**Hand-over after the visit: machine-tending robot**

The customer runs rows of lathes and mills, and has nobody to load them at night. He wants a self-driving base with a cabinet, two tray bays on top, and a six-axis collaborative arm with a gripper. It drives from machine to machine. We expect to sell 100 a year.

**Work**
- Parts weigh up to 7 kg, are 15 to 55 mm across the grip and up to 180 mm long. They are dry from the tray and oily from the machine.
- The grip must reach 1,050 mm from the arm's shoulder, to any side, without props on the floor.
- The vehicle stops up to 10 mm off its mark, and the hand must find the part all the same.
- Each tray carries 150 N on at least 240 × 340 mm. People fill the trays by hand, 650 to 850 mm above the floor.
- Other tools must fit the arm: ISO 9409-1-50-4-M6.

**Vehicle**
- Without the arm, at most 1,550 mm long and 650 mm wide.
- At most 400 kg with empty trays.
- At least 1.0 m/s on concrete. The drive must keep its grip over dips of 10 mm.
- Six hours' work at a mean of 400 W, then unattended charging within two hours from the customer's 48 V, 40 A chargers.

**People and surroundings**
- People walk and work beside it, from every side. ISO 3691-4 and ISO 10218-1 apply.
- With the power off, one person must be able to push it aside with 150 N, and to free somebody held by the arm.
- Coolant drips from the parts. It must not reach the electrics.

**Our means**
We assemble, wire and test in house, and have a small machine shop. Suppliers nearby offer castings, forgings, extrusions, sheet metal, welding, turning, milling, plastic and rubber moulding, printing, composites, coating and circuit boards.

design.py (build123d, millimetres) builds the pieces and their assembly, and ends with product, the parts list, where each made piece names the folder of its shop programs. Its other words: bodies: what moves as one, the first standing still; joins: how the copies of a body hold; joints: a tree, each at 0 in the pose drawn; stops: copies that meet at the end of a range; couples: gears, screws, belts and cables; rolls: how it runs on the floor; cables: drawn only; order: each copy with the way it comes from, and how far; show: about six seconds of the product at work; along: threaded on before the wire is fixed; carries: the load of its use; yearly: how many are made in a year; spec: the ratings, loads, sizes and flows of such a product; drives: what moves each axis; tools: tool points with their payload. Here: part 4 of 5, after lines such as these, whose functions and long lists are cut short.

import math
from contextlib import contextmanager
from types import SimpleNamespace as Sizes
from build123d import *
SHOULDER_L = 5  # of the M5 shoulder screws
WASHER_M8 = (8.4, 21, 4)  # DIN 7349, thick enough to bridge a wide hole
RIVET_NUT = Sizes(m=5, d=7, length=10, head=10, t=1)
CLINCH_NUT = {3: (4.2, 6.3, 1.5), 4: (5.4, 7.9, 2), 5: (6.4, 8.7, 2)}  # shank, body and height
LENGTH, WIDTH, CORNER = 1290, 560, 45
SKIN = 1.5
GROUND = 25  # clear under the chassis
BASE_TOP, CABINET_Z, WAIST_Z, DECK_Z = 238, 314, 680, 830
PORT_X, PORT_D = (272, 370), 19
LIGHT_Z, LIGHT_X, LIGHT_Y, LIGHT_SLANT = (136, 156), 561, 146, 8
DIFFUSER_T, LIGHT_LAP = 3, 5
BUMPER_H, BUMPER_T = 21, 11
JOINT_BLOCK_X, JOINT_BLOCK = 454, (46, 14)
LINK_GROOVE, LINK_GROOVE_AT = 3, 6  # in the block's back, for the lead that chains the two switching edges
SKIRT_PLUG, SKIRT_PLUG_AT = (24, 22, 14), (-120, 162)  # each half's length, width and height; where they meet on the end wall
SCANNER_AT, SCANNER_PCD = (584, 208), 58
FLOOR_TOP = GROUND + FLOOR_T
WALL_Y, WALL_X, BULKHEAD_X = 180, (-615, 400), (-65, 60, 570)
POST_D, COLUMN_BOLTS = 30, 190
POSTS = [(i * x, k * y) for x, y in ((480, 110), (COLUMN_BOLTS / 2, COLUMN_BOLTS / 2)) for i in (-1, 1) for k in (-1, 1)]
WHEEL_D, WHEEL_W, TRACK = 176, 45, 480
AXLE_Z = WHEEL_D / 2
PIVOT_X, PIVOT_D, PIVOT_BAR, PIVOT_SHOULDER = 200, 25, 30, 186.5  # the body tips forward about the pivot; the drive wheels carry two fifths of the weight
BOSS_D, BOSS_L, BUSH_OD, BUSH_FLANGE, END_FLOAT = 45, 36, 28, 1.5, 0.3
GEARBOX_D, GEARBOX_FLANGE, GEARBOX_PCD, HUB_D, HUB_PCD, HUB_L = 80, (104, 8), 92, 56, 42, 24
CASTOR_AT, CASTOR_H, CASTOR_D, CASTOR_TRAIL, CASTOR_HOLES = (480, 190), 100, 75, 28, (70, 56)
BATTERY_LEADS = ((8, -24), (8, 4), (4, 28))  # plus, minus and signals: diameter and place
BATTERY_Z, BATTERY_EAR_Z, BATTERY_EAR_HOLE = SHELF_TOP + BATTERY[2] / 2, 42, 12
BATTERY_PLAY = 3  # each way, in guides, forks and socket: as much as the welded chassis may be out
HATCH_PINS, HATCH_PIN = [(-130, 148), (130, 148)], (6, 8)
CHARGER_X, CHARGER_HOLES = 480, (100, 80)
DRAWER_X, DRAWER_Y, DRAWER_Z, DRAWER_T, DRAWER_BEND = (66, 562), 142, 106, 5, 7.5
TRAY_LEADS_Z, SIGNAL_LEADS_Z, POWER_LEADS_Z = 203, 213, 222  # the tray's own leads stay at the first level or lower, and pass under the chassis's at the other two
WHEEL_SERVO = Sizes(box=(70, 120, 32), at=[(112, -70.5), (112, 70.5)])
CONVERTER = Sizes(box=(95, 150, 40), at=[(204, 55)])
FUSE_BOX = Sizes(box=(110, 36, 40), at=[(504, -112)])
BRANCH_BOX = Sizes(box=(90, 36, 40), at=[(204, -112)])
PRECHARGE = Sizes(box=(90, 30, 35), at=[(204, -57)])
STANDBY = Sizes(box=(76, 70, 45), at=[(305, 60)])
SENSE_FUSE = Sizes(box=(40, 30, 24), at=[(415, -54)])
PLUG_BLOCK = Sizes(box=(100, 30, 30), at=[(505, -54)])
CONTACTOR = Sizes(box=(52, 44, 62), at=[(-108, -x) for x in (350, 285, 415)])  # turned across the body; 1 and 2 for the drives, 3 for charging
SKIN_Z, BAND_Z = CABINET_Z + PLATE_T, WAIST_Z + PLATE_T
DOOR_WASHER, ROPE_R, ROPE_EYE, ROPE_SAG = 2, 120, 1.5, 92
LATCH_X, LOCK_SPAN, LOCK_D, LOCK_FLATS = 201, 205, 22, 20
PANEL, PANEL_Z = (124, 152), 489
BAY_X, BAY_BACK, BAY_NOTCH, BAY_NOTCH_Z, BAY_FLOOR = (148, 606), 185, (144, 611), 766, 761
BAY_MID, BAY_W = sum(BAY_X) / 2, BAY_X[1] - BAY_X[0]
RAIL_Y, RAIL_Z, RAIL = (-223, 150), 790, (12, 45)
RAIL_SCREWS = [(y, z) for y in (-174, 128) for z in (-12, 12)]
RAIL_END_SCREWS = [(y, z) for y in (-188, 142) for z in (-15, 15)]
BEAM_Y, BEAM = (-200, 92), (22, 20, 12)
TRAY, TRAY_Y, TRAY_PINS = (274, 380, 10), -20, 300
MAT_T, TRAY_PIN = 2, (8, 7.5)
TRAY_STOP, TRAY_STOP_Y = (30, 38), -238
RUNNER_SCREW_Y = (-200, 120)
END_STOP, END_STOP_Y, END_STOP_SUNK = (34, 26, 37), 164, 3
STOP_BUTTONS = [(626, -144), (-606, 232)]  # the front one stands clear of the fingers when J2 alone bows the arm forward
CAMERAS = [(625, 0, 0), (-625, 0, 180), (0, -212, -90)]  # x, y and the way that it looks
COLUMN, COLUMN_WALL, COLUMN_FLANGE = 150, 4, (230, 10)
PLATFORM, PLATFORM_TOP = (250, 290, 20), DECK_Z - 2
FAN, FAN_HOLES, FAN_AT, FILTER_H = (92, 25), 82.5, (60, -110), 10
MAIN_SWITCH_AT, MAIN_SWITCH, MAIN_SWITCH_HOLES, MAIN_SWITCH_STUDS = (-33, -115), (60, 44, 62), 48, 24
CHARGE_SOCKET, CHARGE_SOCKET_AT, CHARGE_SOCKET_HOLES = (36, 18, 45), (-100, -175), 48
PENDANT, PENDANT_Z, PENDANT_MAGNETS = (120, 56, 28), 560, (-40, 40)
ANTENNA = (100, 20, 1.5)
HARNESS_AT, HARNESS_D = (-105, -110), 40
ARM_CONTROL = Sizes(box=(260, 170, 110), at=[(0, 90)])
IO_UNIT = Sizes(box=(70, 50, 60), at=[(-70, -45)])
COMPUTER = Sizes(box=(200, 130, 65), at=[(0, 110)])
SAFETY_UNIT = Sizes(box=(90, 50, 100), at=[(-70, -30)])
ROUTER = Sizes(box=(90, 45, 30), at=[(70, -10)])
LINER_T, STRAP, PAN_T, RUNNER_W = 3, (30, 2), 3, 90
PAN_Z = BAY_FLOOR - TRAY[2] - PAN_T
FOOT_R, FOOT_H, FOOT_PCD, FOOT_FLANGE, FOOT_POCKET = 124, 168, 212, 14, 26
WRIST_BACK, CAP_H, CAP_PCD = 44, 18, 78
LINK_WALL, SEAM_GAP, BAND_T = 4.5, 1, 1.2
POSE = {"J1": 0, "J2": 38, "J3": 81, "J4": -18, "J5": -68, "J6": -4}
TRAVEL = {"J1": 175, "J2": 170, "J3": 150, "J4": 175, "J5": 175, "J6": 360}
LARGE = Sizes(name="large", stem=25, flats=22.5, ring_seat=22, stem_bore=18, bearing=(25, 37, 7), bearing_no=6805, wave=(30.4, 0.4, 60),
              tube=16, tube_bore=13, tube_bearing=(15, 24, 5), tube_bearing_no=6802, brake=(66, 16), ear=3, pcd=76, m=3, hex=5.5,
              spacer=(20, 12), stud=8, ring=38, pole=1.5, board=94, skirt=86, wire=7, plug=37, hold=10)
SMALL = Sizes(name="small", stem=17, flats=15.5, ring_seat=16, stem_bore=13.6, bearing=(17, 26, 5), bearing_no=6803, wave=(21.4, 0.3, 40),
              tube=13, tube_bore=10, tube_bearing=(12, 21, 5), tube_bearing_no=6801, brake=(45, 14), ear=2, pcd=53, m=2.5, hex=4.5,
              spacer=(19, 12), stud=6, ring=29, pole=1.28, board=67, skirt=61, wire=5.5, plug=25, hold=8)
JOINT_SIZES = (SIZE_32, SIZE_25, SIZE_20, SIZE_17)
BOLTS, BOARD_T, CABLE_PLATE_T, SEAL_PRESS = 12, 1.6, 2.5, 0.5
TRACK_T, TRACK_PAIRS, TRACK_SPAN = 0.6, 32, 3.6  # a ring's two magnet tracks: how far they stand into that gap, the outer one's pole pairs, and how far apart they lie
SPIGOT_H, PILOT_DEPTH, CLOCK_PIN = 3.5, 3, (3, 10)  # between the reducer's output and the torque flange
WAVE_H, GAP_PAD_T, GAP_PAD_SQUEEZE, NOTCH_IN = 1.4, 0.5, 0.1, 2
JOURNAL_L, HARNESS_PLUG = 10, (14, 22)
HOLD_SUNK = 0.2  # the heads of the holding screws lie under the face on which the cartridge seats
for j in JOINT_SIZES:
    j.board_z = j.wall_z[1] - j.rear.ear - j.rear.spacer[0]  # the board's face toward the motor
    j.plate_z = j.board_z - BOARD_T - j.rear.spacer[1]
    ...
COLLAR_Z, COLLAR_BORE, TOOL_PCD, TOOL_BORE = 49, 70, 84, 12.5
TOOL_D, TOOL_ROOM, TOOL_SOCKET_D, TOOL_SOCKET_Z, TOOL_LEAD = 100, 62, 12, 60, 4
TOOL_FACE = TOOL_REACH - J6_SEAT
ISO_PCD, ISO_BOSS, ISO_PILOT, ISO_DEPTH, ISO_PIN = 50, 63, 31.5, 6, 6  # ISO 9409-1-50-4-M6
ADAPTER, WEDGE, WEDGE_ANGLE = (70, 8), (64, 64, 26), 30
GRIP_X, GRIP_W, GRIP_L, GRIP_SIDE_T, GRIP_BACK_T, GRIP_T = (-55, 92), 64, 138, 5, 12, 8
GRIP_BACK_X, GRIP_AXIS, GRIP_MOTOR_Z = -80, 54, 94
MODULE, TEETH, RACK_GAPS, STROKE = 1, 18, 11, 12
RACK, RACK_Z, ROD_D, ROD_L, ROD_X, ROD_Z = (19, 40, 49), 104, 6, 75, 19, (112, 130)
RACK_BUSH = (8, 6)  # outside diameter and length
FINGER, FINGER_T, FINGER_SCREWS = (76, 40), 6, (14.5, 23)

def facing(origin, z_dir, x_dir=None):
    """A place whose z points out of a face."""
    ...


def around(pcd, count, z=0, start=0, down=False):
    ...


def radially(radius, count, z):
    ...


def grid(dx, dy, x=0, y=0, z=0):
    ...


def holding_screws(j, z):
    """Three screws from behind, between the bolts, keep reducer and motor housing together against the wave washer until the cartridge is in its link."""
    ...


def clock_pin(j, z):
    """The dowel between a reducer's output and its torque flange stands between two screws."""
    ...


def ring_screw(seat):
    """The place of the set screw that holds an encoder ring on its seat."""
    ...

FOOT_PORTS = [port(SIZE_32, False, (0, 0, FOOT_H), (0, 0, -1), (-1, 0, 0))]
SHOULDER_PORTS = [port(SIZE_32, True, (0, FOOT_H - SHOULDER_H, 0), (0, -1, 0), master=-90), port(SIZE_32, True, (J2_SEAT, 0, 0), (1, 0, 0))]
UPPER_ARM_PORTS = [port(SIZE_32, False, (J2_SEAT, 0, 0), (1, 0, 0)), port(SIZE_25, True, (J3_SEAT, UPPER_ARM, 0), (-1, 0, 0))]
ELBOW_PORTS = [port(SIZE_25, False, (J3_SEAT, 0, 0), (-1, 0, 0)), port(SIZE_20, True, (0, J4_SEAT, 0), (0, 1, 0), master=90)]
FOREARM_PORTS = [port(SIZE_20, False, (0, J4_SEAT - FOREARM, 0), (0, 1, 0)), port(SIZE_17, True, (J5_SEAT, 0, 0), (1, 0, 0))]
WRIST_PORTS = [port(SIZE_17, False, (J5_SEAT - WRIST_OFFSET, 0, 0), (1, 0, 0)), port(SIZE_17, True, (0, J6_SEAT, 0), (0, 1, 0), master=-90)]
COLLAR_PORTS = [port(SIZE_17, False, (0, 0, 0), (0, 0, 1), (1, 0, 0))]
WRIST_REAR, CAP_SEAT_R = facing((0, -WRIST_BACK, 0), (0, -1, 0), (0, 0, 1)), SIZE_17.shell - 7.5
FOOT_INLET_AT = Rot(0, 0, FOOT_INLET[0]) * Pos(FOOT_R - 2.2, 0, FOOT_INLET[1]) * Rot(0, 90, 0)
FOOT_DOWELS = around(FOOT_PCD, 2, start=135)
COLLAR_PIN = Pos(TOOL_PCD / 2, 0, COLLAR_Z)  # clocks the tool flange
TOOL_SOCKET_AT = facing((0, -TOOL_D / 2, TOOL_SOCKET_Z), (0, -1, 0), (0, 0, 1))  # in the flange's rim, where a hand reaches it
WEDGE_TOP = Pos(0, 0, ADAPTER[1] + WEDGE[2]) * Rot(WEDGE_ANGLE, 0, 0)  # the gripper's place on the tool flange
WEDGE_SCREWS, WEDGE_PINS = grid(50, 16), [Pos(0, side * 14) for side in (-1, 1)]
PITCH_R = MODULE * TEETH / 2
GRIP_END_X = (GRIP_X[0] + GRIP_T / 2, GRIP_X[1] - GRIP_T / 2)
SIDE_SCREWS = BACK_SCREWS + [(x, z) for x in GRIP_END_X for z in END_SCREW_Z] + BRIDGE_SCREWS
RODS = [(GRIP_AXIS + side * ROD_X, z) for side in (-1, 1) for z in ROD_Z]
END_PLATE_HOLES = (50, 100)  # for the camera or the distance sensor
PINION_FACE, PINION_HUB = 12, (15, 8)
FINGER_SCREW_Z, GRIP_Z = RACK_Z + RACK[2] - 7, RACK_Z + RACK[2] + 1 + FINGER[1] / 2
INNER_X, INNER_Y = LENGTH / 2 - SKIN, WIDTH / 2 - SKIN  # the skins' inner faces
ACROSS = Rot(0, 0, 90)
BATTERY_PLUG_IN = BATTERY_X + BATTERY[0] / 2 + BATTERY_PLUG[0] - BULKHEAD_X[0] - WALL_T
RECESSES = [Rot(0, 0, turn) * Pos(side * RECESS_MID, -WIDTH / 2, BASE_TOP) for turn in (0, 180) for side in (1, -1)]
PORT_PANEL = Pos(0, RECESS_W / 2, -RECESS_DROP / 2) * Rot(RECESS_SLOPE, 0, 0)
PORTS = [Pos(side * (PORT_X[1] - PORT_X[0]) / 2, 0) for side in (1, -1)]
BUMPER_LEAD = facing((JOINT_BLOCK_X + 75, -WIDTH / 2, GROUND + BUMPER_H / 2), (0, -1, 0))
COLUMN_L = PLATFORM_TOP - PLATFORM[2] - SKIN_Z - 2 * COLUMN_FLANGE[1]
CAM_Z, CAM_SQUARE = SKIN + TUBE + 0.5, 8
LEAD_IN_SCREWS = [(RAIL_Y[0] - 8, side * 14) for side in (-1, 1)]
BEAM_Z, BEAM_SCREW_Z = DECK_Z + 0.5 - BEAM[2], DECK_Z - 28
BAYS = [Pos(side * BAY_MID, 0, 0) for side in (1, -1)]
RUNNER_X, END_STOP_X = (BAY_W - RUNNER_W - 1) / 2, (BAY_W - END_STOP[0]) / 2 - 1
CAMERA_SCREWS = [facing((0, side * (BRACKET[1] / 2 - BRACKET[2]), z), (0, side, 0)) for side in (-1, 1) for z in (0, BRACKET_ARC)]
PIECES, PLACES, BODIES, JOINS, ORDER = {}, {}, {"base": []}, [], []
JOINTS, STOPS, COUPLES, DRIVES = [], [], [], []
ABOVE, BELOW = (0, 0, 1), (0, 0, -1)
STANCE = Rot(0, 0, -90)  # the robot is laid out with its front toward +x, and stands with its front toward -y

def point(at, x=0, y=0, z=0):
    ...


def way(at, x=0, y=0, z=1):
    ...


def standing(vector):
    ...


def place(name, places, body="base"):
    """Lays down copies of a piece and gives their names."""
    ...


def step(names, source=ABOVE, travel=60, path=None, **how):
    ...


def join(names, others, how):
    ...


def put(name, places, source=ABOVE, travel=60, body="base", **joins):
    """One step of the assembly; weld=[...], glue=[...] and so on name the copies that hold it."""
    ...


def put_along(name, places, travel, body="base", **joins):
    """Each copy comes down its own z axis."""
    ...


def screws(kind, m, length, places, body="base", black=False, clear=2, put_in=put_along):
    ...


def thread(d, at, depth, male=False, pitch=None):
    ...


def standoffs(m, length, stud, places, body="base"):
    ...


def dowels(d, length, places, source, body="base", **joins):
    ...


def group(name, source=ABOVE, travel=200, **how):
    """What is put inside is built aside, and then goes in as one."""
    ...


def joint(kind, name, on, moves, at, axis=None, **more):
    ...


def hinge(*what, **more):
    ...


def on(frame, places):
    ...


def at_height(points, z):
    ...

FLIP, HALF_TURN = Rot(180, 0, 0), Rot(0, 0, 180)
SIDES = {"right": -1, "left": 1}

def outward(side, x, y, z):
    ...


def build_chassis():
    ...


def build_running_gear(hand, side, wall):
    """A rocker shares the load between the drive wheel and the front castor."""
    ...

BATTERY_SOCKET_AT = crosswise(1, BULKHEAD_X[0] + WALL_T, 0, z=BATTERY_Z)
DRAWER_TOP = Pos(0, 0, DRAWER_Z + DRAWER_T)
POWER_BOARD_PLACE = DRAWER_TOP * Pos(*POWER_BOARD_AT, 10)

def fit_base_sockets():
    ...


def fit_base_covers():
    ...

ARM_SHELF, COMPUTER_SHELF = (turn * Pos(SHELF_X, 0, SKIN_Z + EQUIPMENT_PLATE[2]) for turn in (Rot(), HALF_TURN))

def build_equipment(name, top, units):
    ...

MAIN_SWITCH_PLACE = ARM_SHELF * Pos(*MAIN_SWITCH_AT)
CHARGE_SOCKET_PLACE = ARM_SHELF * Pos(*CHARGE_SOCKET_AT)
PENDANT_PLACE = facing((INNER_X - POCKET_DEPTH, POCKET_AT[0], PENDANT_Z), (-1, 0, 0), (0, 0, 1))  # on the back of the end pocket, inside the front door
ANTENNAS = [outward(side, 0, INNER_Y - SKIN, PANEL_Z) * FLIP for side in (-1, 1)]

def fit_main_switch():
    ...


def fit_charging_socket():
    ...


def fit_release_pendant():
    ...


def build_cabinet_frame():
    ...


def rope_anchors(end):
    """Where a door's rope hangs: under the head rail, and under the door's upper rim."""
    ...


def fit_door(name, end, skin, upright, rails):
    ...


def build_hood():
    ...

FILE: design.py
def beam_places(bay):
    return [bay * Pos(side * BAY_W / 2, y, BEAM_Z) * Rot(0, 0, 90 + 90 * side) for side in (-1, 1) for y in BEAM_Y]


def fit_bay(name, bay):
    under, top = bay * Pos(0, 0, PAN_Z), bay * Pos(0, 0, PAN_Z + PAN_T)
    put("Beam sensor", beam_places(bay), travel=45)
    screws("Countersunk screw", 3, 10, [at * facing((0, 0, BEAM_SCREW_Z - BEAM_Z), (1, 0, 0)) for at in beam_places(bay)])
    with group(f"{name} floor", travel=130):
        pan = put("Bay pan", under)
        put("Clinch nut M5", [under * Pos(side * END_STOP_X, END_STOP_Y) * FLIP for side in (-1, 1)], BELOW, 10, press=pan)
        pins = [Pos(0, TRAY_Y + side * TRAY_PINS / 2) for side in (-1, 1)]
        put("Clinch nut M4", [under * at * FLIP for at in pins], BELOW, 10, press=pan)
        put_along("Tray pin", on(top, pins), 10)
        put("Tray stop", top * Pos(0, TRAY_STOP_Y))
        screws("Cap screw", 4, 12, [under * Pos(side * 8, TRAY_STOP_Y) * FLIP for side in (-1, 1)])
        put("Tray sensor", under * Pos(0, TRAY_Y), BELOW, 20)
    for runner, side in (("Bay runner", 1), ("Bay runner left", -1)):
        put(runner, top * Pos(side * RUNNER_X, 0), travel=90)
    screws("Countersunk screw", 5, 20, [bay * Pos(side * RUNNER_X, y, BAY_FLOOR) for side in (-1, 1) for y in RUNNER_SCREW_Y], black=True)
    stops = [bay * Pos(side * END_STOP_X, END_STOP_Y, BAY_FLOOR) for side in (-1, 1)]
    put("End stop", stops, travel=80)
    screws("Countersunk screw", 5, 50, [at * Pos(0, 0, END_STOP[2] - END_STOP_SUNK) for at in stops], black=True)
    walls = [bay * facing((side * BAY_W / 2, 0, RAIL_Z), (-side, 0, 0), (0, 0, side)) for side in (-1, 1)]
    put("Bay rail", walls, travel=70)
    screws("Countersunk screw", 5, 20, [wall * Pos(z, y, RAIL[0]) for wall in walls for y, z in RAIL_SCREWS], black=True)
    put("Lead-in", walls, travel=70)
    screws("Countersunk screw", 3, 16, [wall * Pos(z, y, RAIL[0]) for wall in walls for y, z in LEAD_IN_SCREWS + RAIL_END_SCREWS], black=True)
    with group(f"{name} tray", travel=90):
        tray = put("Tray", top * Pos(0, TRAY_Y))
        put("Tray mat", top * Pos(0, TRAY_Y, TRAY[2] - MAT_T), glue=tray)
    join(tray, pan, "rests")


def build_cabinet():
    put("Cabinet floor", Pos(0, 0, CABINET_Z))
    screws("Cap screw", 10, 30, at_height(POSTS[:4], SKIN_Z))
    flange = COLUMN_FLANGE[1]
    with group("column"):
        foot = put("Column foot", Pos(0, 0, SKIN_Z))
        column = put("Column", Pos(0, 0, SKIN_Z + flange + COLUMN_L / 2), weld=foot)
        put("Column head", Pos(0, 0, SKIN_Z + flange + COLUMN_L), weld=column)
    screws("Cap screw", 10, 40, at_height(POSTS[4:], SKIN_Z + flange))
    build_equipment("Arm equipment plate", ARM_SHELF, {"Arm controller": ARM_CONTROL, "IO unit": IO_UNIT})
    fit_main_switch()
    fit_charging_socket()
    build_equipment("Computer plate", COMPUTER_SHELF, {"Computer": COMPUTER, "Safety controller": SAFETY_UNIT, "Router": ROUTER})
    skin, uprights, rails = build_cabinet_frame()
    fit_door("front door", 1, skin, uprights[0], rails)
    fit_door("rear door", -1, skin, uprights[1], rails)
    fit_release_pendant()
    top = Pos(0, 0, PLATFORM_TOP)
    platform = put("Platform", top)
    screws("Cap screw", 10, 20, on(top, grid(COLUMN_BOLTS, COLUMN_BOLTS, z=-10.5)))
    dowels(8, 20, [top * at * Pos(0, 0, -12) for at in FOOT_DOWELS], ABOVE, press=platform)
    build_hood()
    for name, bay in zip(("front bay", "rear bay"), BAYS):
        fit_bay(name, bay)


# ---- Arm ----

LINKS = [Sizes(piece=piece, body=body, ports=ports) for piece, body, ports in (
    ("Foot", "base", FOOT_PORTS), ("Shoulder", "shoulder", SHOULDER_PORTS), ("Upper arm", "upper arm", UPPER_ARM_PORTS), ("Elbow", "elbow", ELBOW_PORTS),
    ("Forearm", "forearm", FOREARM_PORTS), ("Wrist", "wrist", WRIST_PORTS), ("Wrist collar", "hand", COLLAR_PORTS))]
LINKS[0].at, AXES = Pos(0, 0, PLATFORM_TOP), []
for (axis_name, angle), inner, outer in zip(POSE.items(), LINKS, LINKS[1:]):
    outer.at = inner.at * inner.ports[-1].at * Rot(0, 0, angle) * outer.ports[0].at.inverse()
    ends = [Sizes(link=inner, body=inner.body, at=inner.at * inner.ports[-1].at), Sizes(link=outer, body=outer.body, at=outer.at * outer.ports[0].at)]
    seat, socket_end = ends if inner.ports[-1].seat else ends[::-1]
    AXES.append(Sizes(name=axis_name, j=inner.ports[-1].j, inner=inner, outer=outer, seat=seat, socket=socket_end))


# The harness parts at the seams of J1 to J4, and between the two cartridges of the shoulder; the wrist's leads are reached under its cap.
# A plug's crimped contacts are pushed into its housing once the torque flange has gone over them.
SEAM_PLUGS = {axis.name: axis.socket.at * Pos(0, 0, axis.j.disc_z + 14 + HARNESS_PLUG[1]) for axis in AXES[:4]}
SHOULDER_PLUG = LINKS[1].at * facing((-50, -52, 28), (0, 1, 0))


def fit_harness_plug(at, body):
    put_along("Harness socket", [at], 10, body)
    put_along("Harness plug", [at], 10, body)


def gauge_socket(axis):
    return axis.socket.at * Pos(0, axis.j.gauge_r, axis.j.disc_z)


def fit_cartridge(axis):
    """Motor, reducer, brake, encoders and drive board go together on the bench, get their leads there, and go into the link as one."""
    j, rear, at, fixed, out, turning = axis.j, axis.j.rear, axis.seat.at, axis.seat.body, axis.socket.body, f"{axis.name} rotor"
    front, back, size = way(at), way(at, z=-1), rear.name
    level = lambda z: at * Pos(0, 0, z)
    behind = lambda z, pcd=rear.pcd, count=3: on(at, around(pcd, count, z, down=True))
    with group(f"{axis.name} cartridge", front, 10 + j.seam - j.plate_z):
        housing = put(f"Motor housing {j.no}", at, body=fixed)
        stator = put(f"Stator {j.no}", at, front, 90, fixed, glue=housing)
        put(f"Wave washer {size}", level(j.wall_z[0] - rear.bearing[2] - WAVE_H), front, 100, fixed)
        with group(f"{axis.name} shaft", front, 5 - j.stem_z):
            reducer = place(f"Reducer {j.no}", at, fixed) + place(f"Reducer output {j.no}", axis.socket.at, out) + place(f"Wave generator {j.no}", at, turning)
            step(reducer, front)
            shaft = put(f"Rotor shaft {j.no}", at, back, 20, turning)
            screws("Cap screw", j.in_m, j.hub_l + 4, behind(j.in_z - j.hub_l, j.in_pcd, 6), turning, black=True)
            rotor = put(f"Rotor {j.no}", at, back, 80, turning, glue=shaft)
            bearing = level(j.wall_z[0] - rear.bearing[2])  # the outer ring floats in its seat, on the wave washer
            rings = place(f"Bearing inner ring {size}", bearing, turning) + place(f"Bearing outer ring {size}", bearing, fixed)
            step(rings, back, 40)
            join(rings[:1], shaft, "press")
        screws("Countersunk screw", rear.m, rear.hold, on(at, holding_screws(j, HOLD_SUNK - j.case_flange)), fixed)
        brake = level(j.wall_z[1]) * FLIP
        step(place(f"Brake {j.brake}", brake, fixed) + place(f"Brake disc {j.brake}", brake, turning), back, 30)
        put(f"Motor encoder ring {size}", level(j.stem_z), back, 10, turning)
        screws("Set screw", 2.5, 4, [level(j.stem_z) * ring_screw(rear.ring_seat)], turning, clear=j.case / 2)
        standoffs(rear.m, rear.spacer[0], rear.stud, behind(j.wall_z[1] - rear.ear), fixed)
        put(f"Gap pad {size}", level(j.board_z), back, 10, fixed)
        put(f"Drive board {size}", level(j.board_z) * FLIP, back, 20, fixed)
        standoffs(rear.m, rear.spacer[1], 6, behind(j.board_z - BOARD_T), fixed)
        with group(f"{axis.name} tube", back, 20 + j.disc_z - j.plate_z):
            tube = put(f"Cable tube {j.no}", axis.socket.at, body=out)
            put(f"Output encoder ring {size}", ring := axis.socket.at * Pos(0, 0, j.ring_z), back, 10, out)
            screws("Set screw", 2.5, 4, [ring * ring_screw(rear.tube_bearing[0])], out, clear=12)
        with group(f"{axis.name} cable plate", back, 20):
            plate = put(f"Cable plate {size}", level(j.plate_z) * FLIP, body=fixed)
            rings = place(f"Tube bearing inner ring {size}", level(j.plate_z), out) + place(f"Tube bearing outer ring {size}", level(j.plate_z), fixed)
            step(rings, front, 10)
            join(rings[1:], plate, "press")
        screws("Cap screw", rear.m, 8, behind(j.plate_z - CABLE_PLATE_T), fixed)
    screws("Cap screw", j.m, j.screws[0], on(at, around(j.pcd, BOLTS, j.flange[1])), fixed, black=True)
    put(f"Seam seal {j.no}", at, front, 20, fixed, glue=[f"{axis.seat.link.piece}-1"])
    at = axis.socket.at
    with group(f"{axis.name} torque sensor", front, 30):
        flange = put(f"Torque flange {j.no}", at, body=out)
        dowels(*CLOCK_PIN, on(at, clock_pin(j, j.out_z - 4)), back, out, press=flange)
        put("Strain gauge", on(at, around(2 * j.spoke[0] + j.spoke[1], 4, j.disc_z)), front, 10, out, glue=flange)
        halves = place("Gauge socket", gauge_socket(axis), out) + place("Gauge plug", gauge_socket(axis), out)
        step(halves, front, 10)
        join(halves[:1], flange, "glue")
    join(tube, flange, "glue")  # while it cures, the tube is pushed back against its bearing, which sets the encoder's gap
    screws("Cap screw", j.out_m, j.screws[1], on(at, around(j.out_pcd, j.out_n, j.disc_z)), out, black=True)
    if axis.name in SEAM_PLUGS:
        fit_harness_plug(SEAM_PLUGS[axis.name], out)
    # The axis is counted from the inner link, whichever of the two carries the motor.
    hinge(axis.name, axis.inner.body, axis.outer.body, at, front if fixed == axis.inner.body else back,
          range=[end * TRAVEL[axis.name] - POSE[axis.name] for end in (-1, 1)])
    hinge(turning, fixed, turning, at)
    COUPLES.append({"follows": turning, "drive": axis.name, "ratio": -j.ratio, "between": [reducer[2], reducer[1]], "unit": True})
    DRIVES.append({"joint": axis.name, "by": stator + rotor, "rated": j.rated, "peak": j.peak, "speed": j.speed, "brake": True})


def close_seam(axis):
    j, (m, length, count), at = axis.j, axis.j.radial, axis.socket.at
    screws("Countersunk screw", m, length, on(at, radially(j.shell - BAND_T - 0.4, count, j.radial_z)), axis.socket.body)
    band = place(f"Seam band {j.no}", at, axis.socket.body)
    step(band, in_place="opened")  # a closed band that is stretched over the link
    join(band, [f"{axis.socket.link.piece}-1"], "glue")  # on the socket's side only; it is peeled off and renewed when the joint is opened


def build_arm():
    """Each link gets its cartridges on the bench, while both its ends are open: their leads are drawn out of its socket, and plugged as it is offered up."""
    base = LINKS[0].at
    foot = put("Foot", base, travel=40)
    screws("Cap screw", 10, 30, on(base, around(FOOT_PCD, 4, FOOT_FLANGE)))
    put_along("Inlet grommet", [base * FOOT_INLET_AT * Pos(0, 0, 0.4)], 10, press=foot)
    for axis in AXES:
        link = axis.outer
        source, own = way(axis.seat.at, z=-1 if axis.seat.link is link else 1), [other for other in AXES if other.seat.link is link]
        if own:
            with group(link.body, source, 40):
                put(link.piece, link.at, body=link.body)
                fit_cartridge(own[0])
                for second in own[1:]:
                    with group("shoulder plug", path=[[-v for v in way(link.at, 0, -52, 28)], way(link.at, 200, 0, 0)]):
                        fit_harness_plug(SHOULDER_PLUG, link.body)
                    fit_cartridge(second)
        else:
            put(link.piece, link.at, source, 40, link.body)
        close_seam(axis)
    cap = LINKS[5].at * WRIST_REAR
    put_along("Cap gasket", [cap], 20, "wrist")
    put_along("Wrist cap", [cap], 20, "wrist")
    screws("Cap screw", 3, 8, on(cap, around(CAP_PCD, 3, 3)), "wrist")
    dowels(4, 12, HAND * COLLAR_PIN * Pos(0, 0, -6), way(HAND), "hand", press=["Wrist collar-1"])
    with group("tool flange", way(HAND), 20):
        flange = put_along("Tool flange", [HAND], 20, "hand")
        put_along("Blanking plug", [HAND * Pos(0, 0, TOOL_FACE - ISO_DEPTH - 8) * FLIP], 40, "hand", press=flange)
        put_along("Tool socket", [HAND * TOOL_SOCKET_AT], 20, "hand")
    screws("Cap screw", 4, 30, on(HAND, around(TOOL_PCD, 4, TOOL_FACE - ISO_DEPTH - 8, 45)), "hand")


# ---- Gripper ----

HAND = LINKS[-1].at
TOOL = HAND * Pos(0, 0, TOOL_FACE)
GRIPPER = TOOL * WEDGE_TOP
GRIP_TURN = round(math.degrees(STROKE / PITCH_R), 1)
DISTANCE_SENSOR, WRIST_CAMERA = GRIPPER * Pos(GRIP_X[1], 0), GRIPPER * Pos(GRIP_X[0], 0) * HALF_TURN


def build_gripper():
    body, ahead, spindle = "hand", way(GRIPPER), GRIPPER * Pos(GRIP_AXIS, 0)
    across = lambda side: way(GRIPPER, 0, side, 0)
    side_screws = lambda side: screws("Countersunk screw", 4, 12, [GRIPPER * outward(side, x, GRIP_W / 2 + GRIP_SIDE_T, z) for x, z in SIDE_SCREWS], body)
    with group("tool adapter", way(TOOL), 20):
        adapter = put_along("Tool adapter", [TOOL], 20, body)
        dowels(ISO_PIN, 20, TOOL * Pos(ISO_PCD / 2, 0, -7), way(TOOL), body, press=adapter)
        dowels(ISO_PIN, 12, TOOL * Pos(-ISO_PCD / 2, 0, 1), way(TOOL), body, press=adapter)
    wedge = put_along("Wedge", [TOOL * Pos(0, 0, ADAPTER[1])], 20, body)
    screws("Cap screw", 6, 22, on(TOOL, around(ISO_PCD, 4, ADAPTER[1] + 6, 45)), body)
    dowels(4, 12, on(GRIPPER * Pos(0, 0, -6), WEDGE_PINS), ahead, body, press=wedge)
    put("Gripper back", GRIPPER, ahead, 20, body)
    screws("Cap screw", 5, 14, on(GRIPPER * Pos(0, 0, GRIP_BACK_T - 5.5), WEDGE_SCREWS), body)
    control = GRIPPER * Pos(0, 0, GRIP_BACK_T)
    put("Gripper controller", control, ahead, 20, body)
    screws("Cap screw", 3, 8, [control * Pos(0, side * 25, 2) for side in (-1, 1)], body)
    with group("gripper drive", ahead, 100):
        put("Gripper bridge", GRIPPER, body=body)
        motor_at, pinion_at = spindle * Pos(0, 0, GRIP_MOTOR_Z), spindle * Pos(0, 0, RACK_Z)
        motor = place("Gripper motor", motor_at, body) + place("Gripper motor shaft", motor_at, "pinion")
        step(motor, way(GRIPPER, z=-1), 40)
        screws("Countersunk screw", 3, 12, on(motor_at, around(29, 4, GRIP_T, 45)), body)
        pinion = put("Pinion", pinion_at, ahead, 25, "pinion")
        screws("Set screw", 3, 4, [pinion_at * outward(1, 0, PINION_HUB[0] / 2, PINION_FACE + PINION_HUB[1] / 2)], "pinion")
    put("Gripper end", [GRIPPER * Pos(x, 0) for x in GRIP_END_X], ahead, 130, body)
    near = put("Gripper side right", GRIPPER, across(-1), 20, body)
    side_screws(-1)
    racks = []
    for k, turn in enumerate((Rot(), HALF_TURN)):
        with group(f"rack {k + 1}", ahead, 60):
            racks += put("Rack", spindle * turn, body=f"jaw {k + 1}")
            mouths = [spindle * turn * outward(side, ROD_X, RACK[1] / 2, z) for side in (-1, 1) for z in ROD_Z]
            put_along("Rack bush", mouths, 10, f"jaw {k + 1}", press=racks[-1:])
    dowels(ROD_D, ROD_L, [GRIPPER * outward(1, x, -ROD_L / 2, z) for x, z in RODS], across(1), body, press=near)
    far = put("Gripper side left", GRIPPER, across(1), 20, body)
    side_screws(1)
    hinge("grip", body, "pinion", spindle, range=[-GRIP_TURN, GRIP_TURN])
    # 4.5 N m gives each rack 250 N, and each finger 173 N after the friction in its bushes. The pads hold a dry part (friction 0.6) with three
    # times the payload's weight; a heavy oily part takes fingers shaped to it, which go on with the same screws.
    DRIVES.append({"joint": "grip", "by": motor, "rated": 4.5, "peak": 6, "speed": 170, "brake": True})
    for k, (turn, ends) in enumerate(((Rot(), near + far), (HALF_TURN, far + near))):
        jaw, at = f"jaw {k + 1}", spindle * turn
        with group(f"finger {k + 1}", way(at, 0, 1, 0), 20):
            finger = put("Finger", at, body=jaw)
            put_along("Finger pad", [at * outward(-1, 0, -RACK[1] / 2, GRIP_Z)], 10, jaw, glue=finger)
        screws("Cap screw", 3, 12, [at * outward(1, x, RACK[1] / 2 + FINGER_T, FINGER_SCREW_Z) for x in FINGER_SCREWS], jaw)
        joint("slide", jaw, body, jaw, at * Pos(ROD_X, 0, ROD_Z[0]), way(at, 0, 1, 0), range=[-STROKE, STROKE])
        STOPS.extend({"joint": jaw, "at": end * STROKE, "between": [racks[k], plate]} for end, plate in zip((-1, 1), ends))
        COUPLES.append({"follows": jaw, "drive": "grip", "ratio": math.radians(PITCH_R), "between": [racks[k]] + pinion})
    for name, at, thick, heights in (("Wrist camera", WRIST_CAMERA, 3, END_PLATE_HOLES), ("Distance sensor", DISTANCE_SENSOR, 2, END_PLATE_HOLES[1:])):
        put(name, at, way(at, 1, 0, 0), 20, body)
        screws("Cap screw", 3, 8, [at * facing((thick, y, z + 20), (1, 0, 0)) for y in (-20, 20) for z in heights], body, clear=60)
    put_along("Tool plug", [HAND * TOOL_SOCKET_AT], 10, body)


for chassis_wall, (hand, side) in zip(build_chassis(), SIDES.items()):
    build_running_gear(hand, side, chassis_wall)
fit_base_sockets()
fit_base_covers()
build_cabinet()
build_arm()
build_gripper()


# ======================================================================================================================
# What each piece is
# ======================================================================================================================

STEEL, SHEET_STEEL, ALUMINIUM, SHEET_ALUMINIUM = "mild steel S235", "steel DC01", "aluminium 6061-T6", "aluminium 5052-H32"
WHITE, ARM_WHITE, DARK, BLACK, BRIGHT = "#f2f2f4 paint", "#d9d9de paint", "dark grey paint", "#2b2b2d plastic", "aluminium"


def made(material, finish, *names):
    for name in names:
        PIECES[name] = {"folder": name.lower().replace(" ", "_").replace("-", "_"), "material": material, "finish": finish}


def bought(what, material, finish, grams, threads=None):
    """grams: of each piece of the unit, by its name."""
    for name, mass in grams.items():
        PIECES[name] = {"bought": what, "material": material, "finish": finish, "grams": mass}
        if name in (threads or {}):
            PIECES[name]["threads"] = threads[name]


made(STEEL, DARK, "Chassis floor", "Ballast", "Chassis wall", "Bulkhead", "Front bulkhead", "Castor guard", "Battery shelf", "Battery guide", "Pivot shaft", "Chassis block",
     "Skirt post", "Skirt tab", "Hatch frame", "Rocker", "Rocker boss", "Castor pad", "Stop pin", "Load plate", "Post", "Column foot", "Column", "Column head")
made(STEEL, "zinc steel", "Pivot washer")
made(STEEL, WHITE, "Long rail", "Cross rail", "Upright", "Hood strap", "Access frame", "Bay liner left", "Bay liner right", "Camera bracket")
made(SHEET_STEEL, WHITE, "Top cover", "Skirt", "Wheel hatch", "Cabinet skin", "Back skin", "Door", "Top band", "Back band", "Deck", "Access plate", "Plinth")
made(SHEET_STEEL, "#6e6e72 paint", "End pocket", "Pocket lid")
made(SHEET_ALUMINIUM, BRIGHT, "Arm equipment plate", "Computer plate", "Electrics tray", "Drip tray")
made(SHEET_ALUMINIUM, "#202022 paint", "Bay pan")
made(ALUMINIUM, WHITE, "Cabinet floor", "Waist plate")
made(ALUMINIUM, BRIGHT, "Platform", "Handle", "Bay rail", "Tool flange", "Tool adapter", "Wedge", "Gripper back", "Gripper side left", "Gripper side right",
     "Gripper end", "Gripper bridge", "Finger", "Cable plate large", "Cable plate small")
made(ALUMINIUM, ARM_WHITE, "Wrist collar")
made("aluminium A356", ARM_WHITE, "Foot", "Shoulder", "Upper arm", "Elbow", "Forearm", "Wrist")
made("PA12", ARM_WHITE, "Wrist cap")
made("ABS", "#d4d4d8 plastic", "Port recess")
made("PC", "#19dfe8 plastic", "Light lens left", "Light lens right")
made("PC", "white plastic", "Light diffuser")
made("PC", "#f2f2f4 plastic", "Square panel")
made("acetal (POM)", "white plastic", "Lead-in", "Joint block")
made("acetal (POM)", BLACK, "Bay runner", "Bay runner left", "End stop", "Tray stop")
made("ABS", "#48484b plastic", "Tray")
made("rubber NBR", "#48484b rubber", "Tray mat")
made("rubber NBR", "#c9c9d0 rubber", "Finger pad")
made("steel C45", "steel", "Pinion")
made("brass C360", "brass", "Rack")
made("FR4", "green", "Power board", "Drive board large", "Drive board small")

for j in JOINT_SIZES:
    made(ALUMINIUM, BRIGHT, f"Motor housing {j.no}")
    made("aluminium 7075-T6", BRIGHT, f"Torque flange {j.no}", f"Rotor shaft {j.no}")
    made("stainless steel 304", "stainless steel", f"Cable tube {j.no}")
    made("silicone", "#cfcfd5 rubber", f"Seam band {j.no}")
    parts = [f"Reducer {j.no}", f"Reducer output {j.no}", f"Wave generator {j.no}"]
    bought(f"strain wave reducer, {j.series} {j.no}, {j.ratio} to 1, {j.catalogue} N m, bore {j.bore}, with centring spigot and dowel hole", "steel", "steel", dict(zip(parts, j.grams)),
           {parts[0]: [thread(j.rear.m, at, j.flange[1]) for at in holding_screws(j, 0)],
            parts[1]: [thread(j.out_m, at, 1.5 * j.out_m) for at in around(j.out_pcd, j.out_n, j.out_z)],
            parts[2]: [thread(j.in_m, at, 4.5) for at in around(j.in_pcd, 6, j.in_z, down=True)]})
    bought(f"frameless servo motor {j.motor} x {j.stack}, 48 V, {j.motor_nm} N m at {j.amps} A, wound for {j.rpm} rpm", "steel", "copper",
           dict(zip((f"Stator {j.no}", f"Rotor {j.no}"), j.motor_grams)))
    PIECES[f"Rotor {j.no}"]["finish"] = "steel"
    made("rubber NBR", "black rubber", f"Seam seal {j.no}")
    scale = j.rear.brake[0] / LARGE.brake[0]
    bought(f"spring-applied brake {j.rear.brake[0]} x {j.rear.brake[1]}, 24 V 8 W, {j.brake_nm} N m, hub for two flats", "steel", "blackened steel",
           {f"Brake {j.brake}": round(230 * scale ** 2), f"Brake disc {j.brake}": round(35 * scale ** 2)})
for rear in (LARGE, SMALL):
    size, scale = rear.name, rear.brake[0] / LARGE.brake[0]
    PIECES[f"Bearing inner ring {size}"] = PIECES[f"Bearing outer ring {size}"] = {"bought": f"BEARING {rear.bearing_no}"}
    PIECES[f"Tube bearing inner ring {size}"] = PIECES[f"Tube bearing outer ring {size}"] = {"bought": f"BEARING {rear.tube_bearing_no}"}
    bought(f"wave spring washer for bearing {rear.bearing_no}, {rear.bearing[1] - 0.4:g} x {rear.wave[0]} x {rear.wave[1]}, {rear.wave[2]} N", "spring steel", "bright steel",
           {f"Wave washer {size}": round(scale ** 2, 1)})
    PIECES[f"Wave washer {size}"]["flexible"] = True
    made("silicone", "#8fa3b8 rubber", f"Gap pad {size}")
    for name, seat, grams in ((f"Motor encoder ring {size}", rear.ring_seat, 16), (f"Output encoder ring {size}", rear.tube_bearing[0], 18)):
        bought(f"magnetic encoder ring {rear.ring} x {seat}, nonius, {TRACK_PAIRS} and {TRACK_PAIRS - 1} pole pairs of bonded NdFeB, poles {rear.pole} wide, for a set screw",
               "steel", "black plastic", {name: round(grams * scale ** 2)}, {name: [thread(2.5, ring_screw(seat), 4)]})
made("rubber NBR", "black rubber", "Cap gasket")
bought("wire-to-board connector, 4 poles, pitch 1.25, its header on a bondable terminal strip", "plastic", "white plastic", {"Gauge socket": 0.3, "Gauge plug": 0.1})
bought("foil strain gauge, shear pair, 350 ohm", "polyimide", "amber plastic", {"Strain gauge": 0.02})
bought("keyed in-line hybrid connector, 2 poles of 30 A and 6 signal poles, with latch", "plastic", "black plastic", {"Harness socket": 7, "Harness plug": 7})
bought("panel socket M12 x 1, keyed, 8 poles, 30 V 2 A, with leads", "brass", "nickel", {"Tool socket": 12},
       {"Tool socket": [thread(TOOL_SOCKET_D, Pos(), 10, True, 1), thread(TOOL_SOCKET_D, Pos(0, 0, 11), 8, True, 1)]})
bought("angled cable plug M12 x 1, keyed, 8 poles, 30 V 2 A", "plastic", "black plastic", {"Tool plug": 16}, {"Tool plug": [thread(TOOL_SOCKET_D, Pos(0, 0, 11), 7, pitch=1)]})
bought(f"rubber blanking plug {TOOL_BORE}", "rubber", "black rubber", {"Blanking plug": 1.5})
bought(f"plain bush, self-lubricating polymer, {ROD_D} E10 x {RACK_BUSH[0]} x {RACK_BUSH[1]}, 35 MPa", "plastic", "yellow plastic", {"Rack bush": 0.2})
bought("rubber grommet 16 x 11", "rubber", "black rubber", {"Inlet grommet": 1})
bought("rubber grommet 9 x 6", "rubber", "black rubber", {"Camera grommet": 0.4})
bought("rubber grommet 40 x 32", "rubber", "black rubber", {"Harness grommet": 4})
bought("desk grommet 60 x 52", "rubber", "#e4e4e8 rubber", {"Deck grommet": 8})

bought("brushless planetary gear motor 36, 24 V 20 W, three stages, 4.5 N m, keyed shaft 8, with brake and encoder", "steel", "steel", {"Gripper motor": 390, "Gripper motor shaft": 15},
       {"Gripper motor": [thread(3, at, 7) for at in around(29, 4, start=45)]})
bought("brushless motor controller 24 V 2 A, CAN, with a brake output and a separate logic supply", "aluminium", BRIGHT, {"Gripper controller": 110})
bought("machine vision camera 24 V 4 W, single-pair Ethernet, with lens and ring light", "aluminium", "#c9c9d6 paint", {"Wrist camera": 330})
bought("laser distance sensor 24 V 1 W", "aluminium", "#c9c9d6 paint", {"Distance sensor": 60})

bought("servo wheel drive 48 V 400 W, planetary gearbox 20 to 1, with brake and encoder", "steel", "black paint", {"Wheel drive": 4300, "Wheel drive output": 600},
       {"Wheel drive output": [thread(6, at, 13) for at in around(HUB_PCD, 6, HUB_L)]})
bought(f"drive wheel {WHEEL_D} x {WHEEL_W}, polyurethane on aluminium", "polyurethane", "black rubber", {"Wheel": 1300})
bought(f"swivel castor {CASTOR_D}, crowned polyurethane wheel, 150 kg", "steel", "zinc steel", {"Castor plate": 330, "Castor fork": 260, "Castor wheel": 190})
PIECES["Castor wheel"].update(material="polyurethane", finish="black rubber")
bought(f"flanged bush, PTFE-lined, {PIVOT_D} x {BUSH_OD} x 16.5", "steel", "bronze", {"Pivot bush": 20})
bought("lithium iron phosphate battery 51.2 V 60 Ah, with protection, thermistor, 80 A fuse, CAN and wake input", "steel", "#24344f paint", {"Battery": 28000})
bought(f"blind-mate drawer connector, 4 power and 4 signal poles, 100 A, floating {BATTERY_PLAY} mm each way in its frame", "plastic", "black plastic",
       {"Battery socket": 140, "Battery socket frame": 50})
bought("thick washer DIN 7349, {} x {} x {}".format(*WASHER_M8), "steel", "zinc steel", {"Washer M8": 9})
bought("buffer battery 24 V 1.2 Ah, lithium iron phosphate, with charger, protection, thermistor and 3 A fuse", "aluminium", "#24344f paint", {"Standby battery": 450})
bought("fuse holder 80 V with fuse 1 A", "plastic", "black plastic", {"Sense fuse": 30})
bought("terminal block with 3 latching hybrid plugs, 80 V 40 A", "plastic", "light grey plastic", {"Plug block": 110})
bought("charging socket 80 V 50 A, 2 poles, keyed and touch-proof", "plastic", "#24344f plastic", {"Charging socket": 45})
bought("latching in-line connector, 6 poles, 24 V 5 A", "plastic", "black plastic", {"Skirt socket": 7, "Skirt plug": 6})
bought("control pendant 24 V 2 A, selector for off and 7 axes, two-channel hold-to-run button, coiled lead 3 m", "plastic", "yellow plastic", {"Release pendant": 240})
bought("fuse box 80 V with minus bar, 4 ways: 63 A, 50 A, 20 A and 15 A", "plastic", "black plastic", {"Fuse box": 240})
bought("fuse box 80 V with minus bar, 3 ways: 30 A, 15 A and 15 A", "plastic", "black plastic", {"Branch fuse box": 160})
bought("precharge unit 48 V: fuse 3 A, resistor 22 ohm 50 W, relay with coil 24 V 1 W", "aluminium", BRIGHT, {"Precharge unit": 150})
bought("battery disconnect switch 60 V 125 A, lockable", "plastic", "black plastic", {"Main switch": 190, "Main switch knob": 25})
PIECES["Main switch knob"]["finish"] = "red plastic"
bought(f"weld pin {HATCH_PIN[0]} x {HATCH_PIN[1]}, ISO 13918 UT, plain", "mild steel", WHITE, {"Hatch pin": 1.7})
bought("servo drive 48 V 15 A, CAN, encoder output, quick stop, safe torque off and an input that feeds the brake directly", "aluminium", "black paint", {"Wheel servo": 380})
bought("DC converter 48 V to 24 V, 480 W", "aluminium", BRIGHT, {"Converter": 750})
bought("DC contactor 80 A, coil 24 V 4 W, with mirror contact", "plastic", "black plastic", {"Contactor": 300})
bought("charging contact plate 48 V 40 A, 2 poles", "plastic", "black plastic", {"Charging contacts": 220})
bought("safety laser scanner 24 V 4 W, 270 degrees, with switched fields and Ethernet scan data", "plastic", "black plastic", {"Laser scanner": 300})
bought("safety switching edge 21 x 11, self-adhesive, 1280 long, with a lead in and a lead out", "rubber", "black rubber", {"Bumper long": 250})
bought("safety switching edge 21 x 11, self-adhesive, 430 long, with end resistor 8k2", "rubber", "black rubber", {"Bumper short": 85})
bought("LED strip 24 V 2 W, cyan", "polyurethane", "#19dfe8 plastic", {"Light strip": 6})
for name, what in (("Push button", "push button 19, 24 V, flat"), ("Brake release button", "latching push button 19, 24 V 3 A, with guard ring")):
    bought(what, "aluminium", "black paint", {name: 18}, {name: [thread(PORT_D, Pos(), 20, True, 1)]})
bought("panel nut M19 x 1", "brass", "nickel", {"Button nut": 3}, {"Button nut": [thread(PORT_D, Pos(0, 0, 3), 3, pitch=1)]})
PIECES["Hatch magnet"] = PIECES["Pendant magnet"] = {"bought": "MAGNET 15x5"}

bought("robot arm controller 48 V, 1500 W peak, with safe stop inputs, separate 24 V logic and brake supplies, a pendant port and a single-pair Ethernet port", "aluminium", "dark grey paint", {"Arm controller": 4200})
bought("fieldbus input and output unit 24 V 3 W, 32 channels", "plastic", "light grey plastic", {"IO unit": 220})
bought("fanless industrial computer 24 V 60 W", "aluminium", "black paint", {"Computer": 1900})
bought("safety controller 24 V 6 W, with speed monitoring", "plastic", "yellow plastic", {"Safety controller": 380})
bought("wireless router 24 V 6 W, 4 Ethernet ports, 2 antenna sockets", "aluminium", "dark grey paint", {"Router": 180})
bought("flat antenna 2.4 and 5 GHz, self-adhesive, with coaxial lead", "plastic", "black plastic", {"Antenna": 6})
bought("fan filter 92, with a washable mat", "plastic", "black plastic", {"Fan filter": 30})
bought(f"locating pin {TRAY_PIN[0]}, cone tip, with M4 stud and hexagon socket", "stainless steel", "stainless steel", {"Tray pin": 2.5}, {"Tray pin": [thread(4, Pos(), 6, True)]})
bought("fan 92, 24 V 2 W, with finger guard", "plastic", "black plastic", {"Fan": 110})
bought("quarter-turn lock 22, square key", "zinc", "chrome", {"Lock barrel": 38, "Lock plug": 24},
       {"Lock barrel": [thread(LOCK_D, Pos(), 18, True, 1.5)], "Lock plug": [thread(5, facing((0, 0, -CAM_Z), BELOW), 9)]})
bought("lock nut M22 x 1.5", "steel", "zinc steel", {"Lock nut": 8}, {"Lock nut": [thread(LOCK_D, Pos(0, 0, 4), 4, pitch=1.5)]})
bought("cam 37 for a quarter-turn lock", "steel", "zinc steel", {"Lock cam": 26})
bought("blind rivet nut M5, flat head", "steel", "zinc steel", {"Rivet nut": 2}, {"Rivet nut": [thread(RIVET_NUT.m, Pos(0, 0, RIVET_NUT.t), RIVET_NUT.length + RIVET_NUT.t)]})
bought(f"shoulder screw 6 x {SHOULDER_L}, M5", "steel", "stainless steel", {"Shoulder screw": 4}, {"Shoulder screw": [thread(5, Pos(0, 0, -SHOULDER_L), 8, True)]})
bought(f"nylon spacer 6.2 x 12 x {DOOR_WASHER}", "PA6", "white plastic", {"Door washer": 0.2})
bought("swaged eye M5 for wire rope 2", "stainless steel", "stainless steel", {"Rope eye": 0.7})
PIECES.update({f"Clinch nut M{m}": {"bought": f"CLINCH M{m}"} for m in CLINCH_NUT})
bought("emergency stop button 22, head 35", "plastic", "#d8d8dc plastic", {"Stop button": 14, "Stop button head": 10}, {"Stop button": [thread(22, Pos(), 14, True, 1)]})
PIECES["Stop button head"]["finish"] = "#e01828 plastic"
bought("fixing ring with two break contacts, 24 V 6 A", "plastic", "black plastic", {"Stop contacts": 35}, {"Stop contacts": [thread(22, Pos(0, 0, -SKIN), 14, pitch=1)]})
bought("depth camera 24 V 3 W", "aluminium", "#dcdce0 paint", {"Deck camera": 260}, {"Deck camera": [thread(4, at, 7) for at in CAMERA_SCREWS]})
bought("through-beam sensor 24 V 0.5 W", "plastic", "black plastic", {"Beam sensor": 12},
       {"Beam sensor": [thread(3, facing((-LINER_T, 0, BEAM_SCREW_Z - BEAM_Z), (1, 0, 0)), 9)]})
bought("capacitive proximity sensor M10 x 1, 24 V 0.3 W", "brass", "nickel", {"Tray sensor": 18}, {"Tray sensor": [thread(10, Pos(0, 0, PAN_T - 0.3), PAN_T - 0.3, True, 1)]})


def copies(name, piece):
    return [at * piece for at in PLACES[name]]


# ======================================================================================================================
# Cables
# ======================================================================================================================

# Fixed cables are tied to the frame every 150 mm, and each joint's cable to the slots of its cable plate; the ties are left out
CABLES = []
# The power board's sockets stand in two rows.
POWER_SOCKETS = {name: (14 * k - 77, 41 * side) for side, row in (
    (-1, ("converter", "battery", "precharge", "coil 2", "coil 1", "coil 3", "plates", "right servo", "right buttons 1", "right buttons 2", "front skirt", "right scanner")),
    (1, ("computer", "cabinet", "arm", "safety", "feedback", "standby", "release", "left servo", "left buttons 1", "left buttons 2", "rear skirt", "left scanner")))
    for k, name in enumerate(row)}


def cable(d, *corners, finish="black rubber"):
    """Runs straight from corner to corner, with bends of three diameters; a corner is a point of the base, or (body, point)."""
    corners = [(c[0], Vector(*c[1])) if isinstance(c[0], str) else ("base", Vector(*c)) for c in corners]
    corners = corners[:1] + [b for a, b in zip(corners, corners[1:]) if (b[1] - a[1]).length > 0.01]
    runs = [b - a for (_, a), (_, b) in zip(corners, corners[1:])]
    through = [(*corners[0], runs[0])]
    for k, ((body, at), before, after) in enumerate(zip(corners[1:], runs, runs[1:])):
        room = min(before.length * (0.95 if k == 0 else 0.5), after.length * (0.95 if k == len(runs) - 2 else 0.5))
        reach = min(3.6 * d * math.tan(math.radians(before.get_angle(after) / 2)), room)
        through += [(body, at - before.normalized() * reach, before), (body, at + after.normalized() * reach, after)]
    through.append((*corners[-1], runs[-1]))
    through = [p for p, q in zip(through, through[1:] + [None]) if q is None or (p[1] - q[1]).length > 0.3]
    CABLES.append({"d": d, "finish": finish, "through": [[body, point(STANCE, *at), standing(run.normalized())] for body, at, run in through]})


def unit_socket(frame, unit, along=0, k=0):
    return point(frame, unit.at[k][0] + along, unit.at[k][1] + 8 - unit.box[1] / 2, unit.box[2])


def board_socket(name):
    return point(POWER_BOARD_PLACE, *POWER_SOCKETS[name], BOARD_T)


def over(at, z):
    return [at[0], at[1], z]


def bridge(d, start, z, end, *by, **how):
    """Up or down from both ends to one level."""
    cable(d, start, over(start, z), *[over(at, z) for at in by], over(end, z), end, **how)


ORANGE = {"finish": "orange rubber"}


def tray_sockets(*units):
    return [lambda along, k=0, unit=unit: unit_socket(DRAWER_TOP * ACROSS if unit is CONTACTOR else DRAWER_TOP, unit, along, k) for unit in units]


def wire_tray():
    """The leads that travel with the tray. What its rear half sends out is brought forward to the plug block.
    Single cores of 16 mm2 are 8 thick, as is a lead of 2 x 2.5 mm2; the arm's lead of 2 x 6 mm2 is 11 thick."""
    fuse, branch, converter, precharge, servo, contactor, standby, sense, block = tray_sockets(
        FUSE_BOX, BRANCH_BOX, CONVERTER, PRECHARGE, WHEEL_SERVO, CONTACTOR, STANDBY, SENSE_FUSE, PLUG_BLOCK)
    for start, end in ((fuse(-46), contactor(16, 0)), (contactor(-16, 0), contactor(-16, 1)), (contactor(16, 1), branch(36)), (fuse(-20), contactor(16, 2))):
        bridge(8, start, TRAY_LEADS_Z, end, **ORANGE)
    for start, end, *by in ((fuse(-8), converter(36), (440, -70)), (branch(-20), servo(20, 0)), (branch(-8), servo(20, 1)), (converter(24), board_socket("converter"))):
        bridge(8, start, 182, end, *by, **ORANGE)
    bridge(8, fuse(10), TRAY_LEADS_Z, branch(24), (460, -75), (275, -75))  # the drives' minus
    bridge(11, branch(8), TRAY_LEADS_Z - 2, block(-40), (branch(8)[0], -40), **ORANGE)
    for along in (-8, 8):
        bridge(4, contactor(along, 1), 190, precharge(28 + along), **ORANGE)
    bridge(4, board_socket("precharge"), 162, precharge(0))
    for k in range(len(CONTACTOR.at)):
        bridge(5, board_socket(f"coil {k + 1}"), 192, contactor(0, k))
    bridge(3, contactor(-8, 2), 186, sense(-8), **ORANGE)
    bridge(3, sense(8), 160, board_socket("plates"))
    bridge(5, standby(20), 175, board_socket("standby"))
    for k, hand in enumerate(SIDES):
        bridge(6, board_socket(f"{hand} servo"), 192, servo(5, k))
        bridge(7, servo(-15, k), 172, block(32 * k - 8), (160, 10 * k - 42), (440, 10 * k - 42), **ORANGE)


def wire_power():
    """The chassis's leads run over the tray's, and come down only to its front third. There they are undone and hung aside before it is drawn out."""
    fuse, contactor, block = tray_sockets(FUSE_BOX, CONTACTOR, PLUG_BLOCK)
    switch = [point(MAIN_SWITCH_PLACE, side * MAIN_SWITCH_STUDS / 2, 0, -MAIN_SWITCH[2]) for side in (-1, 1)]
    high, clear_x = POWER_LEADS_Z, BULKHEAD_X[1] + 50
    for (d, y), z, end, by, how in zip(BATTERY_LEADS, (high, high, SIGNAL_LEADS_Z), (switch[0], fuse(34), board_socket("battery")),
                                       ([], [(330, -90), (480, -90)], [(330, 28)]), (ORANGE, {}, {})):  # up through the middle bulkhead's window
        cable(d, point(BATTERY_SOCKET_AT, y, 0, BATTERY_PLUG_IN), (10, y, BATTERY_Z), (clear_x, y, z), *[over(at, z) for at in (*by, end)], end, **how)
    bridge(8, switch[1], high, fuse(46), (330, -150), (490, -150), **ORANGE)
    for k, (start, how) in enumerate(((contactor(-16, 2), ORANGE), (fuse(22), {}))):  # beside the tray, and under the pivot shaft to the charging plates
        x, y, z, end = PIVOT_X - 35 - 10 * k, -158 - 10 * k, TRAY_LEADS_Z, (CHARGER_X - 30, 20 * k - 10, FLOOR_TOP + 11)
        cable(8, start, over(start, z), (start[0] - 50, y, z), (x, y, z), (x, y, end[2]), (x, *end[1:]), end, **how)
    riser, arm = lambda x, y: point(ARM_SHELF, HARNESS_AT[0] + x, HARNESS_AT[1] + y), lambda along: unit_socket(ARM_SHELF, ARM_CONTROL, along)
    start, up = block(-24), riser(8, 0)
    cable(11, start, over(start, high), (400, -30, high), (330, -30, 275), (up[0], -30, 275), over(up, 275), over(up, 495), over(arm(-97), 495), arm(-97), **ORANGE)
    start, up = point(CHARGE_SOCKET_PLACE, 0, CHARGE_SOCKET[1] / 2, CHARGE_SOCKET[2] - 10), riser(0, -11)
    cable(8, start, over(up, start[2]), over(up, high), (260, -136, high), (410, -136, high), over(fuse(-33), high), fuse(-33), **ORANGE)
    for d, name, up, top, end in ((6, "arm", riser(-7, -4), 480, arm(-115)), (5, "cabinet", riser(-7, 6), 420, unit_socket(ARM_SHELF, IO_UNIT, -26))):
        start, z = board_socket(name), SIGNAL_LEADS_Z
        cable(d, start, over(start, z), (up[0] + 70, -75, z), over(up, z), over(up, top), over(end, top), end)
    for k, (hand, side) in enumerate(SIDES.items()):
        start, motor = block(32 * k + 8), [0, side * 45, AXLE_Z + GEARBOX_D / 2 - 4]
        cable(7, start, over(start, high), (420, motor[1], high), (clear_x + 5, motor[1], high), over(motor, BATTERY_Z), (f"{hand} rocker", motor), **ORANGE)


def wire_base():
    level, high, router = 192, SIGNAL_LEADS_Z, lambda along: unit_socket(COMPUTER_SHELF, ROUTER, along)

    def to_the_computer_plate(d, lane, end, *corners):
        """Up through the load plate's window, back between the posts, and up through the plate's grommet."""
        x, y, riser = 320 - 8 * lane, 25 + 10 * lane, point(COMPUTER_SHELF * Pos(*HARNESS_AT) * Rot(0, 0, 72 * lane), 9)
        cable(d, *corners, (x, y, high), (x, y, 276), (-130, y, 276), over(riser, 276), over(riser, 470), over(end, 470), end)

    def along_the_wall(*corners):
        """Outside the chassis wall to its front end, and in over the tray's leads."""
        side, lane = math.copysign(1, corners[0][1]), len(CABLES) % 8
        y, x = side * (WALL_Y + 22 + lane), WALL_X[1] + 10 + 4 * lane
        return [*corners, (corners[-1][0], y, level), (x, y, level), (x, side * (DRAWER_Y + 10), high)]

    def to_the_board(d, name, *corners):
        cable(d, *along_the_wall(*corners), over(board_socket(name), high), board_socket(name))

    for lane, (name, unit, along) in enumerate((("computer", COMPUTER, -80), ("safety", SAFETY_UNIT, -30), ("feedback", SAFETY_UNIT, -20))):
        to_the_computer_plate(6, lane, unit_socket(COMPUTER_SHELF, unit, along), board_socket(name), over(board_socket(name), high))
    for k, (turn, hand, skirt) in enumerate(((Rot(), "left", "front skirt"), (HALF_TURN, "right", "rear skirt"))):
        supply, ethernet = (point(turn, SCANNER_AT[0] + x, SCANNER_AT[1], BASE_TOP) for x in (-3, 3))
        to_the_board(5, f"{hand} scanner", supply)
        to_the_computer_plate(5, 3 + k, router(-30 + 12 * k), *along_the_wall(ethernet))
        # A skirt's lights and switching edges are wired along its wall to one socket. The loop in the chassis's lead lets the skirt
        # come out 200, so that a hand reaches the plug.
        on_skirt = lambda *points: [point(turn, *at) for at in points]
        (y, z), x, wall, low = SKIRT_PLUG_AT, INNER_X - SKIRT_PLUG[2] / 2, INNER_Y - 17, LIGHT_Z[0] - 26
        lights = [(LIGHT_X + 30, side * (INNER_Y - DIFFUSER_T - 2), sum(LIGHT_Z) / 2) for side in (-1, 1)]
        for start, lane in zip((point(BUMPER_LEAD), *lights), (-6, 0, 6)):
            side = math.copysign(1, start[1])
            cable(3, *on_skirt(start, (start[0], side * wall, start[2]), (start[0], side * wall, low), (x - 22, side * wall, low), (x, side * (wall - 22), low),
                               (x, y + lane, low), (x, y + lane, z - SKIRT_PLUG[0])))
        cable(2.5, *on_skirt(*[(JOINT_BLOCK_X + end * (JOINT_BLOCK[0] + 1) / 2, -(WIDTH + LINK_GROOVE) / 2, GROUND + BUMPER_H / 2 + LINK_GROOVE_AT) for end in (-1, 1)]))
        to_the_board(5, skirt, *on_skirt((x, y, z + SKIRT_PLUG[0]), (x, y, 210), (x, -205, 210), (605, -245, 210), (605, -245, 125), (560, -245, 125), (560, -245, level)))
    for k, recess in enumerate(RECESSES):
        for n, at in enumerate(on(recess * PORT_PANEL, PORTS)):
            to_the_board(3, f"{'right' if k < 2 else 'left'} buttons {k % 2 + 1}" if k or n else "release", point(at, z=-30), point(at, z=-38))


def wire_cabinet():
    io, arm = (lambda along: unit_socket(ARM_SHELF, IO_UNIT, along)), (lambda along: unit_socket(ARM_SHELF, ARM_CONTROL, along))
    computer, safety = (lambda along: unit_socket(COMPUTER_SHELF, COMPUTER, along)), (lambda along: unit_socket(COMPUTER_SHELF, SAFETY_UNIT, along))
    beside = COLUMN / 2 + 37
    past_the_column = lambda start, end, y: [(math.copysign(beside, start[0]), y), (math.copysign(beside, end[0]), y)] if start[0] * end[0] < 0 else []

    def from_the_hood(d, start, window_y, level, end, y, over_the_trays=BAND_Z + 22):
        """Down inside the hood, over the drip tray to the middle window of the waist plate, and across the cabinet."""
        window = (math.copysign(beside, start[0]) if start[0] else 0, window_y)
        cable(d, start, *[over(at, over_the_trays) for at in (start, (start[0], window_y), window)], over(window, level),
              *[over(at, level) for at in past_the_column(window, end, y)], over(end, level), end)

    for k, ((x, y), window_y) in enumerate(zip(STOP_BUTTONS, (-110, 190))):
        from_the_hood(5, (x, y, DECK_Z - 47), window_y, 620, safety(10 + 15 * k), -110)
    for k, ((x, y, _), window_y) in enumerate(zip(CAMERAS, (40, 40, -125))):
        from_the_hood(5, (x, y, DECK_Z + 12), window_y, 590, computer(-50 + 20 * k), -125)
    for k, bay in enumerate(BAYS):
        for n, at in enumerate(beam_places(bay)):
            start = point(at, -LINER_T - 5.5, 0, -26)
            from_the_hood(3, start, (-135 if start[1] < 0 else 60) + 2 * n, 560, io(-20 + 20 * k + 4 * n), -100)
        from_the_hood(3, point(bay, 0, TRAY_Y, PAN_Z - 32), TRAY_Y, 540, io(-4 + 20 * k), -105, BAND_Z + 10)
    for k, at in enumerate(ANTENNAS):
        end = unit_socket(COMPUTER_SHELF, ROUTER, 18 + 12 * k)
        cable(2, point(at, z=ANTENNA[2]), point(at, z=60), over(end, PANEL_Z), end)
    for door, end in (("front door", 1), ("rear door", -1)):  # the doors' ropes
        fixed, moving = (point(at, -end * 6, 0, 2.5) for at in rope_anchors(end))
        cable(2, fixed, over(fixed, fixed[2] - ROPE_SAG), (door, over(moving, fixed[2] - ROPE_SAG)), (door, moving), finish="stainless steel")
    for shelf, end in ((ARM_SHELF, io(24)), (COMPUTER_SHELF, computer(80))):
        start, out = (point(shelf, FAN_AT[0] - 30, FAN_AT[1] + FAN[0] / 2 + y, 15) for y in (0, 13))
        cable(3, start, out, over(out, 450), over(end, 450), end)
    bridge(5, unit_socket(COMPUTER_SHELF, ROUTER), 440, computer(55))
    bridge(5, io(28), 475, arm(-10))
    start = point(PENDANT_PLACE, -PENDANT[0] / 2, 0, PENDANT[2] / 2)
    cable(6, start, over(start, 420), (490, -100, 420), (490, -100, 485), over(arm(70), 485), arm(70))
    bridge(5, safety(-10), 480, computer(20))
    bridge(6, computer(-90), 510, arm(-70), (-120, -115), (120, -115))
    bridge(6, safety(-38), 520, arm(-45), (-120, 115), (120, 115))
